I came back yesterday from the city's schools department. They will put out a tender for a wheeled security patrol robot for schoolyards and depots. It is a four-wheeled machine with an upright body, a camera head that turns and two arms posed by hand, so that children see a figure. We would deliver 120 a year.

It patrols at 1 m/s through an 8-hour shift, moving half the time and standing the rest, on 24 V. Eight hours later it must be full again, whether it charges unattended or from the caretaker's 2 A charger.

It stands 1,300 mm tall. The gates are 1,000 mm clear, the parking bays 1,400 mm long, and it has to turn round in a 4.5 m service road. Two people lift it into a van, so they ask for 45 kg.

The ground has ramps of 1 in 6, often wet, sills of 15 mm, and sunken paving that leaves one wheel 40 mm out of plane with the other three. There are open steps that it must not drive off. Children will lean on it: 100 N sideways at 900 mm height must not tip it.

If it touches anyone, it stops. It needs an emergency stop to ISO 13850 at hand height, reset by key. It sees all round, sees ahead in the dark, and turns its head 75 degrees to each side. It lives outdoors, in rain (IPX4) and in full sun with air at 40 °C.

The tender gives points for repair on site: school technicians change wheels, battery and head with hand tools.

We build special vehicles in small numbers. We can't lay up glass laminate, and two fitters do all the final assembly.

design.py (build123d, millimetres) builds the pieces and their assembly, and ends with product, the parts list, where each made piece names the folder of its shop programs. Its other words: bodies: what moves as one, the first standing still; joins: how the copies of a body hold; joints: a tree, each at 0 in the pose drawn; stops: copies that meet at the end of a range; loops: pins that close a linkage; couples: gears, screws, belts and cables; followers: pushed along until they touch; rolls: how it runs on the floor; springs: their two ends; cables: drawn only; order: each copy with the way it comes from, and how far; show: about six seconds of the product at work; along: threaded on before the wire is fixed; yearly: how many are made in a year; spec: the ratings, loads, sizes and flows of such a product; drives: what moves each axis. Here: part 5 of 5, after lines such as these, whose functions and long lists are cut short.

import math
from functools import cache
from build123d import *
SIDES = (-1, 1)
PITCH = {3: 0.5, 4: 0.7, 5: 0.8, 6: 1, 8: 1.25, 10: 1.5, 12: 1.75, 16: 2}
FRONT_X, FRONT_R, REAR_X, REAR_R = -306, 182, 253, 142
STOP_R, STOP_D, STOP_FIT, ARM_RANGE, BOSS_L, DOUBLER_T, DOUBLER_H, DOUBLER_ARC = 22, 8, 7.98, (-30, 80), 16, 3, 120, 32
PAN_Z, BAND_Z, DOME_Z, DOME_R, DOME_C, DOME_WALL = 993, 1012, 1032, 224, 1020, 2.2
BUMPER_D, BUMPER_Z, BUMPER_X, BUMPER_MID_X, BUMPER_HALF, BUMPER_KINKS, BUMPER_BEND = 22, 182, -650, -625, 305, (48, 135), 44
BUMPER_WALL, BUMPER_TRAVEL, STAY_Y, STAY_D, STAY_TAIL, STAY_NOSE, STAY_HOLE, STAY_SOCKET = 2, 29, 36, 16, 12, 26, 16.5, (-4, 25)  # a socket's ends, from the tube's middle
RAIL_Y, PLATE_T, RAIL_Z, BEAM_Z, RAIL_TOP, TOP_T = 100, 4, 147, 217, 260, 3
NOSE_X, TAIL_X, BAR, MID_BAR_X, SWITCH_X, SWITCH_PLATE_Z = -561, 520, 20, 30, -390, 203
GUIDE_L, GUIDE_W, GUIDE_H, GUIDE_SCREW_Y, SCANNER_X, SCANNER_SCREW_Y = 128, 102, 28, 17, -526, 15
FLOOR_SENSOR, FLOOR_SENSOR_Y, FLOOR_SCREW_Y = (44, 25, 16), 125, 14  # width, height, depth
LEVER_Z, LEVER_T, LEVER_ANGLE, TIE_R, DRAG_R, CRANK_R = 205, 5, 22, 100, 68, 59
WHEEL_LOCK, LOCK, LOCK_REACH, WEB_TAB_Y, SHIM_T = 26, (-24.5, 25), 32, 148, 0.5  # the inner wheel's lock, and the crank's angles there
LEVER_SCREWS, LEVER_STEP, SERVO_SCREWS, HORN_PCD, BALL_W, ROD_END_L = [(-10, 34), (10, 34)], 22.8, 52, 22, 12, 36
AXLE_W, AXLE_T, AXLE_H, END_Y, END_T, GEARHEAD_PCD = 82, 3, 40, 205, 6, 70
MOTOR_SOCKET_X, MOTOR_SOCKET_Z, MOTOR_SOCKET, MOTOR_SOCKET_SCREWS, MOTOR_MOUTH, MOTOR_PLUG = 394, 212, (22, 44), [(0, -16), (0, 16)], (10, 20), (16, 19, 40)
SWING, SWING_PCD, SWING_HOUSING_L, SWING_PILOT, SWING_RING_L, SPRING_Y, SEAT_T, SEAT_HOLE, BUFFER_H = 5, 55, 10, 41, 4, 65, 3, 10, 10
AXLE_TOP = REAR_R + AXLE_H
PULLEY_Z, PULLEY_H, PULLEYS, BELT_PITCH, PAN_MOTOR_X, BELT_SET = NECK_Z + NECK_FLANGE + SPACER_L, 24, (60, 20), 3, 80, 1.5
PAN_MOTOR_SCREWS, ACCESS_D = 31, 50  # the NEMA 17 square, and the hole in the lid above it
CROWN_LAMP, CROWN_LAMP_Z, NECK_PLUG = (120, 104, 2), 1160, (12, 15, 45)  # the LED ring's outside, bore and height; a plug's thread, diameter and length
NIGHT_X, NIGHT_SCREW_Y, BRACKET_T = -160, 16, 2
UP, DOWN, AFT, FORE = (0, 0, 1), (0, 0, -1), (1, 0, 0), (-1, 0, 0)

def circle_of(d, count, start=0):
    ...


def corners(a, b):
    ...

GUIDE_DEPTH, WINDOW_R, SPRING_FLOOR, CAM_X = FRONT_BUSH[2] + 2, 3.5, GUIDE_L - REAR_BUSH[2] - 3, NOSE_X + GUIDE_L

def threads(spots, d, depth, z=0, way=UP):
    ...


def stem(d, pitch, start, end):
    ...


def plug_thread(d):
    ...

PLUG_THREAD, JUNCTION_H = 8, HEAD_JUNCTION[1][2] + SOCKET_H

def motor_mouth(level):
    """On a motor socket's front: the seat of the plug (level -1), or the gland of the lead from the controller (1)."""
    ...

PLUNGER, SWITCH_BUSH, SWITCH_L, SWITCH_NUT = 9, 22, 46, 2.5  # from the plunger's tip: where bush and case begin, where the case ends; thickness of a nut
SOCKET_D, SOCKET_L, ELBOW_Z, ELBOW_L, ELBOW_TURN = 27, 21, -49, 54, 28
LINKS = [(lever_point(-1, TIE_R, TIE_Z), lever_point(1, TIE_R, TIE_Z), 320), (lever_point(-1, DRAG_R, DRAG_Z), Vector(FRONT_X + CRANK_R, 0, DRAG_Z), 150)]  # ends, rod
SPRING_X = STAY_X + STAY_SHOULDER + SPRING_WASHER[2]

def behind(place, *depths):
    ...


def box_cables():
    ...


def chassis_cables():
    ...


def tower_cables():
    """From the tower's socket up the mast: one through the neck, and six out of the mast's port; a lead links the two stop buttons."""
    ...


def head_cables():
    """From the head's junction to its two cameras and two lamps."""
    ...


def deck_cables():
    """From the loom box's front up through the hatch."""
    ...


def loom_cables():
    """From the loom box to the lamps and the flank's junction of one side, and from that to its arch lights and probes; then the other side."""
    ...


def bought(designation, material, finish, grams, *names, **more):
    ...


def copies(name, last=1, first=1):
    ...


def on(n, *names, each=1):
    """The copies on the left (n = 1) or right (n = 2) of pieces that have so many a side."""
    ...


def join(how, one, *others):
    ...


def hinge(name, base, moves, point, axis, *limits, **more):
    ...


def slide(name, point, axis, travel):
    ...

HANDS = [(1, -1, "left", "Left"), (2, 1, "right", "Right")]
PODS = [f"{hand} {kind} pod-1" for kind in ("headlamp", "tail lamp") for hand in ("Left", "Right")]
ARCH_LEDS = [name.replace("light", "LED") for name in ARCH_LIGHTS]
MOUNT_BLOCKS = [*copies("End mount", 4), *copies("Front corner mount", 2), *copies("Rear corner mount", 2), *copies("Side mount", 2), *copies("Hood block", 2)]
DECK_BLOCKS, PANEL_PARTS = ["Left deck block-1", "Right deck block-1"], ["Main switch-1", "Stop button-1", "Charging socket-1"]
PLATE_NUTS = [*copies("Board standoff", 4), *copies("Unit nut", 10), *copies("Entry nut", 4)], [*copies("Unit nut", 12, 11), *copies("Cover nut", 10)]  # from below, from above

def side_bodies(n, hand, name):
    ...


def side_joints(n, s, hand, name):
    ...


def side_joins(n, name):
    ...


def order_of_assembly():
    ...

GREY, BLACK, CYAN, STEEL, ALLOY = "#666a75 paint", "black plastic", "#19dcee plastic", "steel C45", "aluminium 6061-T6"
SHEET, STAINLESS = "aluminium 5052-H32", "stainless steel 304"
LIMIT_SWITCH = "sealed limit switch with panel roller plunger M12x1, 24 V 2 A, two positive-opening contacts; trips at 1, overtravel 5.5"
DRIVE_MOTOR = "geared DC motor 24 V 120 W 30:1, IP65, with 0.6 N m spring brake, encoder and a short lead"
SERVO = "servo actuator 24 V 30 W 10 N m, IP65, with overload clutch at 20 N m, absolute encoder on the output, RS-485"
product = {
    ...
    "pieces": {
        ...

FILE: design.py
        **bought("shim DIN 988 8 x 14 x 0.5, picked to suit", "steel", "steel", 0.4, "Kingpin shim"),
        **bought("large washer ISO 7093, 3.2 x 9 x 0.8", "steel", "zinc steel", 0.3, "Pan motor washer"),
        **bought("large washer ISO 7094, 6.6 x 22 x 2", "steel", "zinc steel", 5.4, "Mount washer", "Pillar washer"),
        **bought("small washer ISO 7092, 13 x 20 x 2", STAINLESS, "steel", 2.9, "Stay washer"),
        **bought("linear ball bushing 16 x 24 x 30, stainless, sealed", "stainless steel", "steel", 27, "Front ball bushing"),
        **bought("linear ball bushing 12 x 19 x 28, stainless, sealed", "stainless steel", "steel", 18, "Rear ball bushing"),
        **bought("rubber buffer 20 x 20 with stud M6 x 18", "rubber NR", "black rubber", 15, "Bumper buffer", threads=stem(6, 1, 0, -18)),
        **bought("parallel key DIN 6885 A 5x5x16", "steel", "steel", 3, "Key"),
        **bought("retaining ring DIN 471 25x1.2", "spring steel", "blackened steel", 2, "Circlip", flexible=True),
        **bought("rod end M8, ISO 12240-4 series K", "steel", "zinc steel", 37, "Rod end", threads=threads([(0, 0)], 8, 15.5, ROD_END_L)),
        **bought("rod end M8, ISO 12240-4 series K", "steel", "steel", 10, "Rod end ball"),
        **bought("flat-free knobbed tyre 364 x 146, solid microcellular polyurethane", "foam", "black rubber", 1600, "Front tyre"),
        **bought("flat-free knobbed tyre 284 x 88, solid microcellular polyurethane", "foam", "black rubber", 850, "Rear tyre"),
        **bought("rubber ferrule for tube 22", "rubber EPDM", "black rubber", 65, "Bumper cap"),
        **bought("rubber washer 10 x 24 x 4", "rubber EPDM", "black rubber", 2, "Mount pad"),
        **bought("ball camera's gasket 74 x 102 x 1", "rubber EPDM", "black rubber", 4, "Camera gasket"),
        **bought("self-adhesive lip seal 12 x 8, lip 1 thick, 60 Shore A", "rubber EPDM", "black rubber", 23, "Neck seal"),
        **bought("self-adhesive lip seal 19 x 2.5", "rubber EPDM", "black rubber", 25, "Crown seal"),
        **bought("split cable entry frame IP65 for a 112 x 36 cut-out, with its gasket and seals for 20 cables", "PA6", BLACK, 120, "Cable entry"),
        **bought("membrane vent 22 x 0.3 on a self-adhesive polyester backing, IP67, 1 l/min at 70 mbar", "PET", "white plastic", 0.2, "Box vent"),
        **bought("grommet for a 22 hole", "rubber EPDM", "black rubber", 2, "Mast grommet"),
        **bought("split grommet for a 22 hole", "rubber EPDM", "black rubber", 2, "Motor grommet"),
        **bought("slit cable bush for a 16 bore", "rubber EPDM", "black rubber", 2, "Cable bush"),
        **bought("self-adhesive closed-cell foam strip 8 x 3", "foam", "black rubber", 4, "Cover gasket"),
        **bought("double-sided foam mounting tape 60 x 3", "foam", "black rubber", 6, "Loom pad"),
        **bought("self-adhesive foam ring 24 x 34 x 15", "foam", "black rubber", 1, "Lens collar"),
        **bought("self-adhesive foam strip 40 x 4", "foam", "black rubber", 2, "Battery pad"),
        **bought("self-adhesive foam strip 22 x 8", "foam", "black rubber", 2, "Side pad"),
        **bought("self-adhesive infrared filter film", "PC", "#3c3f47 plastic", 12, "Scanner window", "Tail window", flexible=True),
        **bought(DRIVE_MOTOR, "steel", "black paint", 1650, "Drive motor", threads=threads(circle_of(GEARHEAD_PCD, 4, 45), 5, 13)),
        **bought(DRIVE_MOTOR, "steel", "steel", 45, "Drive motor shaft"),
        **bought(SERVO, "aluminium", "black paint", 680, "Steering servo"),
        **bought(SERVO, "steel", "steel", 60, "Steering horn", threads=threads(circle_of(HORN_PCD, 4, 45), 4, 9, way=DOWN)),
        **bought("geared stepper NEMA 17 5:1 24 V 10 W with multi-turn encoder and driver", "steel", "black paint", 480, "Pan motor", threads=threads(corners(PAN_MOTOR_SCREWS / 2, PAN_MOTOR_SCREWS / 2), 3, 8)),
        **bought("geared stepper NEMA 17 5:1 24 V 10 W with multi-turn encoder and driver", "steel", "steel", 16, "Pan motor shaft"),
        **bought("timing pulley HTD 3M 60 teeth, bore 25", "aluminium", "aluminium", 100, "Head pulley", threads=[{"male": False, "d": 4, "pitch": 0.7, "from": [20, 0, 5], "to": [12.5, 0, 5]}]),
        **bought("timing pulley HTD 3M 20 teeth, bore 8", "aluminium", "aluminium", 15, "Motor pulley", threads=[{"male": False, "d": 4, "pitch": 0.7, "from": [9, 0, 5], "to": [4, 0, 5]}]),
        **bought("timing belt HTD 285-3M-9", "rubber CR", "black rubber", 7, "Pan belt"),
        **bought("sealed LiFePO4 battery 25.6 V 16 Ah, IP65, with protection board, thermistor and fused charging port", "ABS", "#24406e plastic", 3400, "Battery"),
        **bought("computer 24 V 10 W, cooled through its base, with radio, positioning, amplifier, five video inputs with their 12 V supplies, and RS-485", "aluminium", "black paint", 380, "Computer"),
        **bought("sealed two-way fuse holder with blade fuses 32 V 25 A and 5 A", "PA6", BLACK, 40, "Main fuse"),
        **bought("motor controller 24 V 2 x 15 A with safe torque off, inrush limiter, brake outputs with holding voltage, encoder inputs and RS-485", "aluminium", "#27508c paint", 190, "Motor controller"),
        **bought("DC contactor 40 A, coil 24 V 0.7 W holding, with mirror contact", "PA6", BLACK, 100, "Contactor"),
        **bought("two-channel safety controller 24 V 1.5 W, with three safe outputs, monitored reset, contactor feedback, and muting by the monitored speed and direction", "PA6", "#e2b714 plastic", 140, "Safety controller"),
        **bought("docking contact, 2 poles 29 V 5 A and a pilot, IP65", "PA6", BLACK, 110, "Dock contact"),
        **bought("weatherproof loudspeaker 8 ohm 5 W", "ABS", BLACK, 120, "Speaker"),
        **bought("junction box IP67, 14 ports", "PA6", "grey plastic", 140, "Loom box"),
        **bought("junction box IP67, 5 ports", "PA6", "grey plastic", 22, "Flank junction"),
        **bought("screened junction box, socket M12 with 8 poles to 4 ports", "PA6", "grey plastic", 55, "Head junction", threads=stem(NECK_PLUG[0], 1, JUNCTION_H, JUNCTION_H + PLUG_THREAD)),
        **bought("screened plug M12, 8 poles, 30 V 2 A", "PA6", BLACK, 16, "Neck plug", threads=plug_thread(NECK_PLUG[0])),
        **bought("surface socket M16, IP67, 2 poles 16 A and 6 signal poles", "PA6", BLACK, 40, "Motor socket",
                 threads=[{"male": True, "d": MOTOR_PLUG[0], "pitch": 1, "from": list(motor_mouth(-1).position), "to": list(behind(motor_mouth(-1), -PLUG_THREAD)[0])},
                          *[{"male": False, "d": 4, "pitch": PITCH[4], "from": [x, s * MOTOR_MOUTH[1], z], "to": [x, s * (MOTOR_MOUTH[1] - 10), z]} for s in SIDES for x, z in MOTOR_SOCKET_SCREWS]]),
        **bought("plug M16, IP67, 2 poles 16 A and 6 signal poles", "PA6", BLACK, 22, "Motor plug", threads=plug_thread(MOTOR_PLUG[0])),
        **bought("time-of-flight zone sensor 12 V 0.4 W, 90 x 50 degrees, 2 m, IP67, with a taught window and two switched outputs", "PC", BLACK, 22, "Floor sensor",
                 threads=threads([(s * FLOOR_SCREW_Y, 0) for s in SIDES], 4, 12, way=DOWN)),
        **bought("self-adhesive puck aerial, 4G and GNSS", "ABS", BLACK, 35, "Aerial"),
        **bought("laser scanner 12 V 2 W, 12 m, IP65, with switched field outputs and two cascade inputs", "ABS", BLACK, 170, "Laser scanner", threads=threads([(0, s * SCANNER_SCREW_Y) for s in SIDES], 4, 11, way=DOWN)),
        **bought("flanged receptacle M27, 26 poles 8 A, screened, IP67, with tails", "brass", "steel", 65, "Tower socket", threads=stem(SOCKET_D, 1, -10, -SOCKET_L)),
        **bought("angled plug M27, 26 poles 8 A, screened, IP67", "zinc", "steel", 130, "Tower plug", threads=[{"male": False, "d": SOCKET_D, "pitch": 1, "from": [0, 0, -11], "to": [0, 0, -SOCKET_L]}]),
        **bought("key switch 22 mm, 24 V 5 A, IP65: off, on and a sprung reset position", "zinc", "steel", 55, "Main switch", threads=stem(22, 1, 0, -16)),
        **bought("latching stop button 22 mm, 24 V 3 A, IP65, two normally closed contacts", "PA6", "red plastic", 40, "Stop button", threads=stem(22, 1, 0, -16)),
        **bought("charging socket 22 mm with cap, 2 poles 29 V 5 A and a pilot, IP65", "PA6", BLACK, 25, "Charging socket", threads=stem(22, 1, 0, -16)),
        **bought("panel nut M22x1", "brass", "steel", 5, "Panel nut", threads=[{"male": False, "d": 22, "pitch": 1, "from": [0, 0, 0], "to": [0, 0, 4]}]),
        **bought(LIMIT_SWITCH, "PA6", BLACK, 42, "Bumper switch", threads=stem(12, 1, PLUNGER, SWITCH_BUSH)),
        **bought(LIMIT_SWITCH, "steel", "steel", 5, "Switch plunger"),
        **bought("panel nut M12x1", "brass", "steel", 1, "Switch nut", threads=[{"male": False, "d": 12, "pitch": 1, "from": [0, 0, 0], "to": [0, 0, SWITCH_NUT]}]),
        **bought("ultrasonic probe 12 V 0.1 W, 2 m, IP67, addressed on RS-485", "ABS", BLACK, 10, "Ultrasonic probe"),
        **bought("flush camera 16 mm, 12 V 1 W, HD video on a twisted pair", "ABS", "#15161a plastic", 8, "Camera"),
        **bought("night camera 12 V 3 W with 850 nm infrared lamps, HD video on a twisted pair", "aluminium", "black paint", 110, "Night camera", threads=threads([(s * NIGHT_SCREW_Y, 0) for s in SIDES], 3, 8, way=DOWN)),
        **bought("panoramic ball camera 12 V 3 W, HD video on a twisted pair", "ABS", "chrome", 160, "Ball camera"),
        **bought("LED module 12 V 1 W", "aluminium", "white plastic", 8, "Lamp LED"),
        **bought("potted LED disc 12 V 0.3 W, IP65", "FR4", "white plastic", 9, "Shoulder LED"),
        **bought("LED ring 120 x 104, 12 V 1.2 W, on thermal tape", "aluminium", "white plastic", 12, "Crown lamp"),
        **bought("LED strip 12 V 1.5 W, white, self-adhesive", "silicone", "white plastic", 40, "Waist light"),
        **bought("round LED neon 8 mm with a polyurethane jacket, 12 V 2 W, cyan, IP67, cut to length", "TPU", CYAN, 120, "Deck light"),
        **bought("round flexible LED filament 3 mm, 12 V 0.8 W, blue, IP67", "silicone", "#6a6cf0 plastic", 6, *[name[:-2] for name in ARCH_LEDS]),
    },
    "bodies": {
        "frame": ["Rail-1"],
        "rear axle": ["Axle channel-1", *[c for n in (1, 2) for c in on(n, "Axle end", "Swing housing", "Swing bearing outer", "Spring seat", "Buffer", "Drive motor", "Drive housing")],
                      *copies("Swing housing screw", 6), *copies("Swing housing nut", 6), *copies("Drive screw", 8), *copies("Rear bearing outer", 4), *copies("Motor grommet", 2)],
        **{body: members for n, _, hand, name in HANDS for body, members in side_bodies(n, hand, name).items()},
        "crank": ["Steering horn-1", "Steering crank-1", *copies("Crank screw", 4), *on(4, "Rod end ball", "Link bolt", "Link nut")],
        "tie rod": ["Tie rod-1", *on(1, "Rod end", "Rod nut", each=2)],
        "drag link": ["Drag link-1", *on(2, "Rod end", "Rod nut", each=2)],
        "bumper": ["Bumper-1", *copies("Bumper cap", 2), *copies("Stay socket", 2), *copies("Bumper stay", 2), *copies("Stay washer", 2), *copies("Stay cam", 2)],
        "pan pinion": on(1, "Pan motor shaft", "Motor pulley", "Motor set screw"),
        "head": [*on(1, "Neck spindle", "Circlip", "Head pulley", "Head set screw", "Neck ring", "Column foot", "Head column", "Column cap", "Cable bush", "Face bracket", "Face board", "Dome", "Visor", "Left eye",
                     "Right eye", "Crown", "Crown grid", "Crown seal", "Camera gasket", "Ball camera", "Ball cover", "Lamp plate", "Crown lamp", "Head junction", "Neck plug"), "Shaft ring-1", "Camera-3",
                 *on(3, "Pan stop screw", "Pan stop nut"),
                 *on(1, "Neck bearing inner", "Bracket screw", "Bracket nut", "Junction screw", "Junction nut", each=2),
                 *on(1, "Head screw", "Face standoff", "Face screw", "Dome cleat", "Cleat insert", "Cleat screw", "Crown screw", each=4)],
    },
    # Welds are TIG; deck, blocks, lights and pods are bonded with polyurethane or acrylic adhesive.
    # In metal, screws without a locknut, studs, cams and set screws get medium threadlocker, which also seals those in the floor of the electrics' box.
    # Screws that pass through or go into ABS, ASA or PC are bought with a nylon patch instead, and go in dry.
    # The ball cover is bedded in silicone, which is cut for service. The tyres are stretched on, and levered off when worn.
    "joins": [
        *[pair for n, _, _, name in HANDS for pair in side_joins(n, name)],
        *join("weld", "Mast-1", "Mast foot-1", "Torso spider-1", "Neck plate-1"), *join("weld", "Torso-1", "Torso lid-1", "Torso ring-1", "Switch seat-3"), *join("weld", "Head column-1", "Column foot-1", "Column cap-1", "Lamp plate-1"),
        *join("press", "Top plate-1", *PLATE_NUTS[0], *PLATE_NUTS[1]), *join("press", "Torso ring-1", *copies("Spider nut", 4)), *join("press", "Face bracket-1", *copies("Face standoff", 4), *copies("Junction nut", 2)),
        *[[f"Mount insert-{k}", block, "press"] for k, block in enumerate(MOUNT_BLOCKS, 1)], *[[f"Cleat insert-{k}", f"Dome cleat-{k}", "press"] for k in range(1, 5)],
        *join("glue", "Body-1", "Deck-1", "Scanner window-1", "Loom pad-1", *DECK_BLOCKS, *copies("End mount", 2), *copies("Hood block", 2), *copies("Hood tongue", 4), *PODS[:2]),
        *join("glue", "Tail hood-1", "Tail window-1", *copies("End mount", 4, 3), *copies("Hood tongue", 6, 5), *PODS[2:]),
        *[pair for k, pod in enumerate(PODS, 1) for pair in join("glue", f"Lamp bezel-{k}", pod, f"Lamp LED-{k}", f"Lamp lens-{k}")],
        *join("glue", "Deck-1", "Deck light-1", "Camera-1", "Camera-2", "Charging socket-1", "Waist ledge-1", *DECK_BLOCKS), *join("glue", "Waist ledge-1", "Waist ring-1", "Waist light-1"),
        *join("glue", "Torso-1", "Chest bezel-1", "Chest plate-1", "Chest window-1"), ["Neck seal-1", "Torso lid-1", "glue"],
        *join("glue", "Dome-1", "Visor-1", "Camera-3", "Crown seal-1", "Neck ring-1", *copies("Dome cleat", 4)),
        ["Crown grid-1", "Crown-1", "glue"], ["Crown lamp-1", "Lamp plate-1", "glue"], ["Ball cover-1", "Ball camera-1", "glue"], ["Lens collar-1", "Chest window-1", "glue"],
        ["Loom box-1", "Loom pad-1", "glue"], ["Cover gasket-1", "Top plate-1", "glue"], ["Swing ring-1", "Swing shaft-1", "glue"],
        *join("glue", "Drip cover-1", "Aerial-1", "Box vent-1"), ["Battery pad-1", "Battery strap-1", "glue"], ["Cable bush-1", "Column foot-1", "press"],
    ],

    "joints": [
        hinge("axle swing", "frame", "rear axle", (REAR_X, 0, REAR_R), AFT, -SWING, SWING, holds_by="load"),
        hinge("steering", "frame", "crank", (FRONT_X, 0, LEVER_Z), UP, *LOCK),
        *[joint for hand in HANDS for joint in side_joints(*hand)],
        hinge("drag link", "crank", "drag link", LINKS[1][1], UP, -35, 35),
        hinge("tie rod", "left knuckle", "tie rod", LINKS[0][0], UP, -35, 35),
        # Without power a hand can turn the head: 5 degrees past each end of its range it meets a stop screw, which keeps its cable from being wound up.
        hinge("head pan", "frame", "head", (0, 0, PAN_Z), UP, -90, 90),
        hinge("pan pinion", "frame", "pan pinion", (PAN_MOTOR_X, 0, PULLEY_Z), UP),
        # Scanners and floor sensors slow the robot to 0.15 m/s, which the safety controller watches, and then stop it. From that speed the switches trip after 2.3, the brakes take 9 (60 ms),
        # and the rear tyres 6 on wet paving (friction 0.5, 1.86 m/s2): 17 of the stroke of 29, or 22 when an end is struck, 5 degrees downhill.
        # The ball bushings keep the bar square, so that it neither rocks nor locks when struck at an end, and hold the cams within 0.05 of their height.
        slide("bumper", (NOSE_X, 0, BUMPER_Z), AFT, BUMPER_TRAVEL),
    ],
    "followers": [{"joint": f"{hand} plunger", "between": [f"Switch plunger-{n}", f"Stay cam-{n}"], "toward": -1} for n, _, hand, _ in HANDS],
    "stops": [
        {"joint": "axle swing", "at": -SWING, "between": ["Buffer-1", "Striker-1"]}, {"joint": "axle swing", "at": SWING, "between": ["Buffer-2", "Striker-2"]},
        {"joint": "bumper", "at": 0, "between": ["Stay cam-1", "Bumper guide-1"]}, {"joint": "bumper", "at": BUMPER_TRAVEL, "between": ["Bumper-1", "Bumper buffer-1"]},
        {"joint": "steering", "at": LOCK[1], "between": ["Knuckle-1", "Lock screw-1"]}, {"joint": "steering", "at": LOCK[0], "between": ["Knuckle-2", "Lock screw-2"]},
        *[{"joint": f"{hand} shoulder", "at": end, "between": [f"{name} arm back-1", f"Stop pin-{n}"]} for n, _, hand, name in HANDS for end in ARM_RANGE],
    ],
    "loops": [{"between": ["drag link", "left knuckle"], "at": list(LINKS[1][0]), "axis": list(UP)}, {"between": ["tie rod", "right knuckle"], "at": list(LINKS[0][1]), "axis": list(UP)}],
    "couples": [{"follows": "pan pinion", "drive": "head pan", "between": ["Motor pulley-1", "Head pulley-1"], "belt": "Pan belt-1"}],
    "rolls": {"along": list(FORE), "wheels": [[f"{hand} {end.lower()} wheel", f"{end} tyre-{n}"] for n, _, hand, _ in HANDS for end in ("Front", "Rear")]},
    "springs": [
        *[{"copy": f"Axle spring-{n}", "from": ["rear axle", [REAR_X, s * SPRING_Y, AXLE_TOP + SEAT_T]], "to": ["frame", [REAR_X, s * SPRING_Y, RAIL_TOP - SEAT_T]]} for n, s, _, _ in HANDS],
        *[{"copy": f"Bumper spring-{n}", "from": ["bumper", [SPRING_X, s * STAY_Y, BUMPER_Z]], "to": ["frame", [NOSE_X + SPRING_FLOOR, s * STAY_Y, BUMPER_Z]]} for n, s, _, _ in HANDS],
    ],
    # 9 N m on each rear wheel pulls 127 N in all, enough for 13 degrees of slope with 12 N of rolling drag; peak torque takes a 15 degree ramp, and the brakes hold 18 N m a wheel.
    # Only the rear wheels brake: nose downhill their grip is good for 10 degrees of wet paving, which leaves almost nothing for stopping on 1 in 6 (9.5 degrees), so steep ramps are taken nose uphill, both ways.
    "drives": [
        *[{"joint": f"{hand} rear wheel", "by": on(n, "Drive motor", "Drive motor shaft"), "rated": 9, "peak": 22, "speed": 600, "brake": True} for n, _, hand, _ in HANDS],
        {"joint": "steering", "by": ["Steering servo-1", "Steering horn-1"], "rated": 10, "peak": 18, "speed": 60},
        {"joint": "head pan", "by": ["Pan motor-1", "Pan motor shaft-1"], "rated": 3, "peak": 4.5, "speed": 60},
    ],
    # 24 V, 25 A: battery, main fuse, contactor, motor controller; the minus wire goes straight to the controller. From it run the two drive motors (5 A, 12 A peak; brake and encoder
    # in the same lead), each by a socket and plug behind the axle, and switched 24 V to the power board, which gives it through a 3 A resettable fuse to the steering servo, with the bus.
    # 24 V, 5 A: the holder's second fuse, tower plug, key switch, power board (3 A). From the board: 24 V to the safety controller; through 2 A to the computer (27 W at most), which feeds
    # five cameras, loudspeaker and aerial; through a relay and 0.75 A to the pan motor, with the bus; 12 V, 2 A, to both scanners and on to the four floor sensors; a second 12 V, 2 A, dimmed,
    # to face board, crown lamp and two shoulder discs by the tower's plug, to four lamps, deck and waist lights by the loom box, and to four arch lights by the flanks' junctions.
    # The four probes hang on that 12 V and on the bus, and are asked in turn by their addresses.
    # Protective stop: the scanners watch level fields. Under them the floor sensors, from 7 to 57 degrees down, watch for what lies low and for a floor that is missing; they see the floor
    # 520 ahead of the front wheels, and a stop from 1 m/s takes 380 in the wet. Only those that face the way of travel count. The safety controller takes the torque off and the brakes fall,
    # but the contactor stays in: head and steering go on working, and the robot may back away. It never turns or reverses faster than 0.15 m/s. The sensors' data go on to the computer.
    # Emergency stop: the two stop buttons, in series, and the bumper switches, two channels each, also drop the contactor, whose mirror contact is checked, and latch until the key is turned to reset.
    # Only the buttons drop the pan motor's relay; the computer stays on. A pressed bumper is muted only for backing off with the rear fields clear.
    # Charging, 29 V, through a MOSFET each on the board to the battery's fused port; each shuts when its own line brings no current, so that bare contacts are dead. The dock gives 4 A, of which the standing robot takes 1.3:
    # 14.4 Ah go back in 5.3 hours. Its pilot only tells the board's controller that the robot has arrived; to leave, that opens the dock's switch on the board, and the robot drives off.
    # The socket, by the loom box, takes the 2 A charger: 7.2 hours with the key off. Its pilot holds the contactor open while a plug is in.
    # The tower plug's 26 poles: head 9 (cameras' 12 V 2, a twisted video pair each for ball and head camera 4, lamps 2, screen 1), night camera 4 (12 V and a video pair),
    # shoulder lamps 2, pan motor 4, stop buttons 4, key switch 3. The head's are one cable, whose M12 plug (8 poles and its shell) passes through the spindle once the slit bush is out.
    # Each cable has a keyed plug at its unit and is tied to frame or shell every 150; the small plugs and the ties aren't drawn
    "cables": box_cables() + chassis_cables() + tower_cables() + head_cables() + deck_cables() + loom_cables(),
    # The frame is welded on its tabs, with the swing shaft and two gauges for the kingpins bolted in, which then come out again; the order leaves that out
    # Service: two screws and its lamps' plugs free the tail hood; the cover of the electrics' box then lifts by 54 and draws out aft, and the robot can be tried with its tower on.
    # Three screws and one plug free a flank, and with it both wheels of that side. From below: battery, both blade fuses, drive motors (unplugged at the rail and tilted out),
    # steering links, scanners, floor sensors, bumper and its switches. Four screws under the ball cover free the crown, under which lie the neck's plug, the face board and the head's
    # four screws; with the head off, the belt is set or changed through the lid. A cap pulls off its shoulder. One plug and four nuts free the whole tower.
    "order": order_of_assembly(),
    "show": [
        {"light": True, "move": {"roll": 500}, "seconds": 1.5},
        {"move": {"head pan": -70, "steering": 22}, "seconds": 1.3},
        {"move": {"head pan": 70, "steering": -22, "left shoulder": 45, "right shoulder": 45}, "seconds": 1.7},
        {"move": {"head pan": 0, "steering": 0, "left shoulder": 0, "right shoulder": 0, "roll": 900}, "seconds": 1.5},
    ],
    # Patrolling at 1 m/s adds 24 W (wheels 18, brakes held open 3, steering and head 3) for half of the time: 45.7 W in all, or 8.1 hours from nine tenths of 410 Wh.
    "spec": {"grams": 45000, "size": [None, None, 1300], "volts": 24, "run_hours": 8},
}
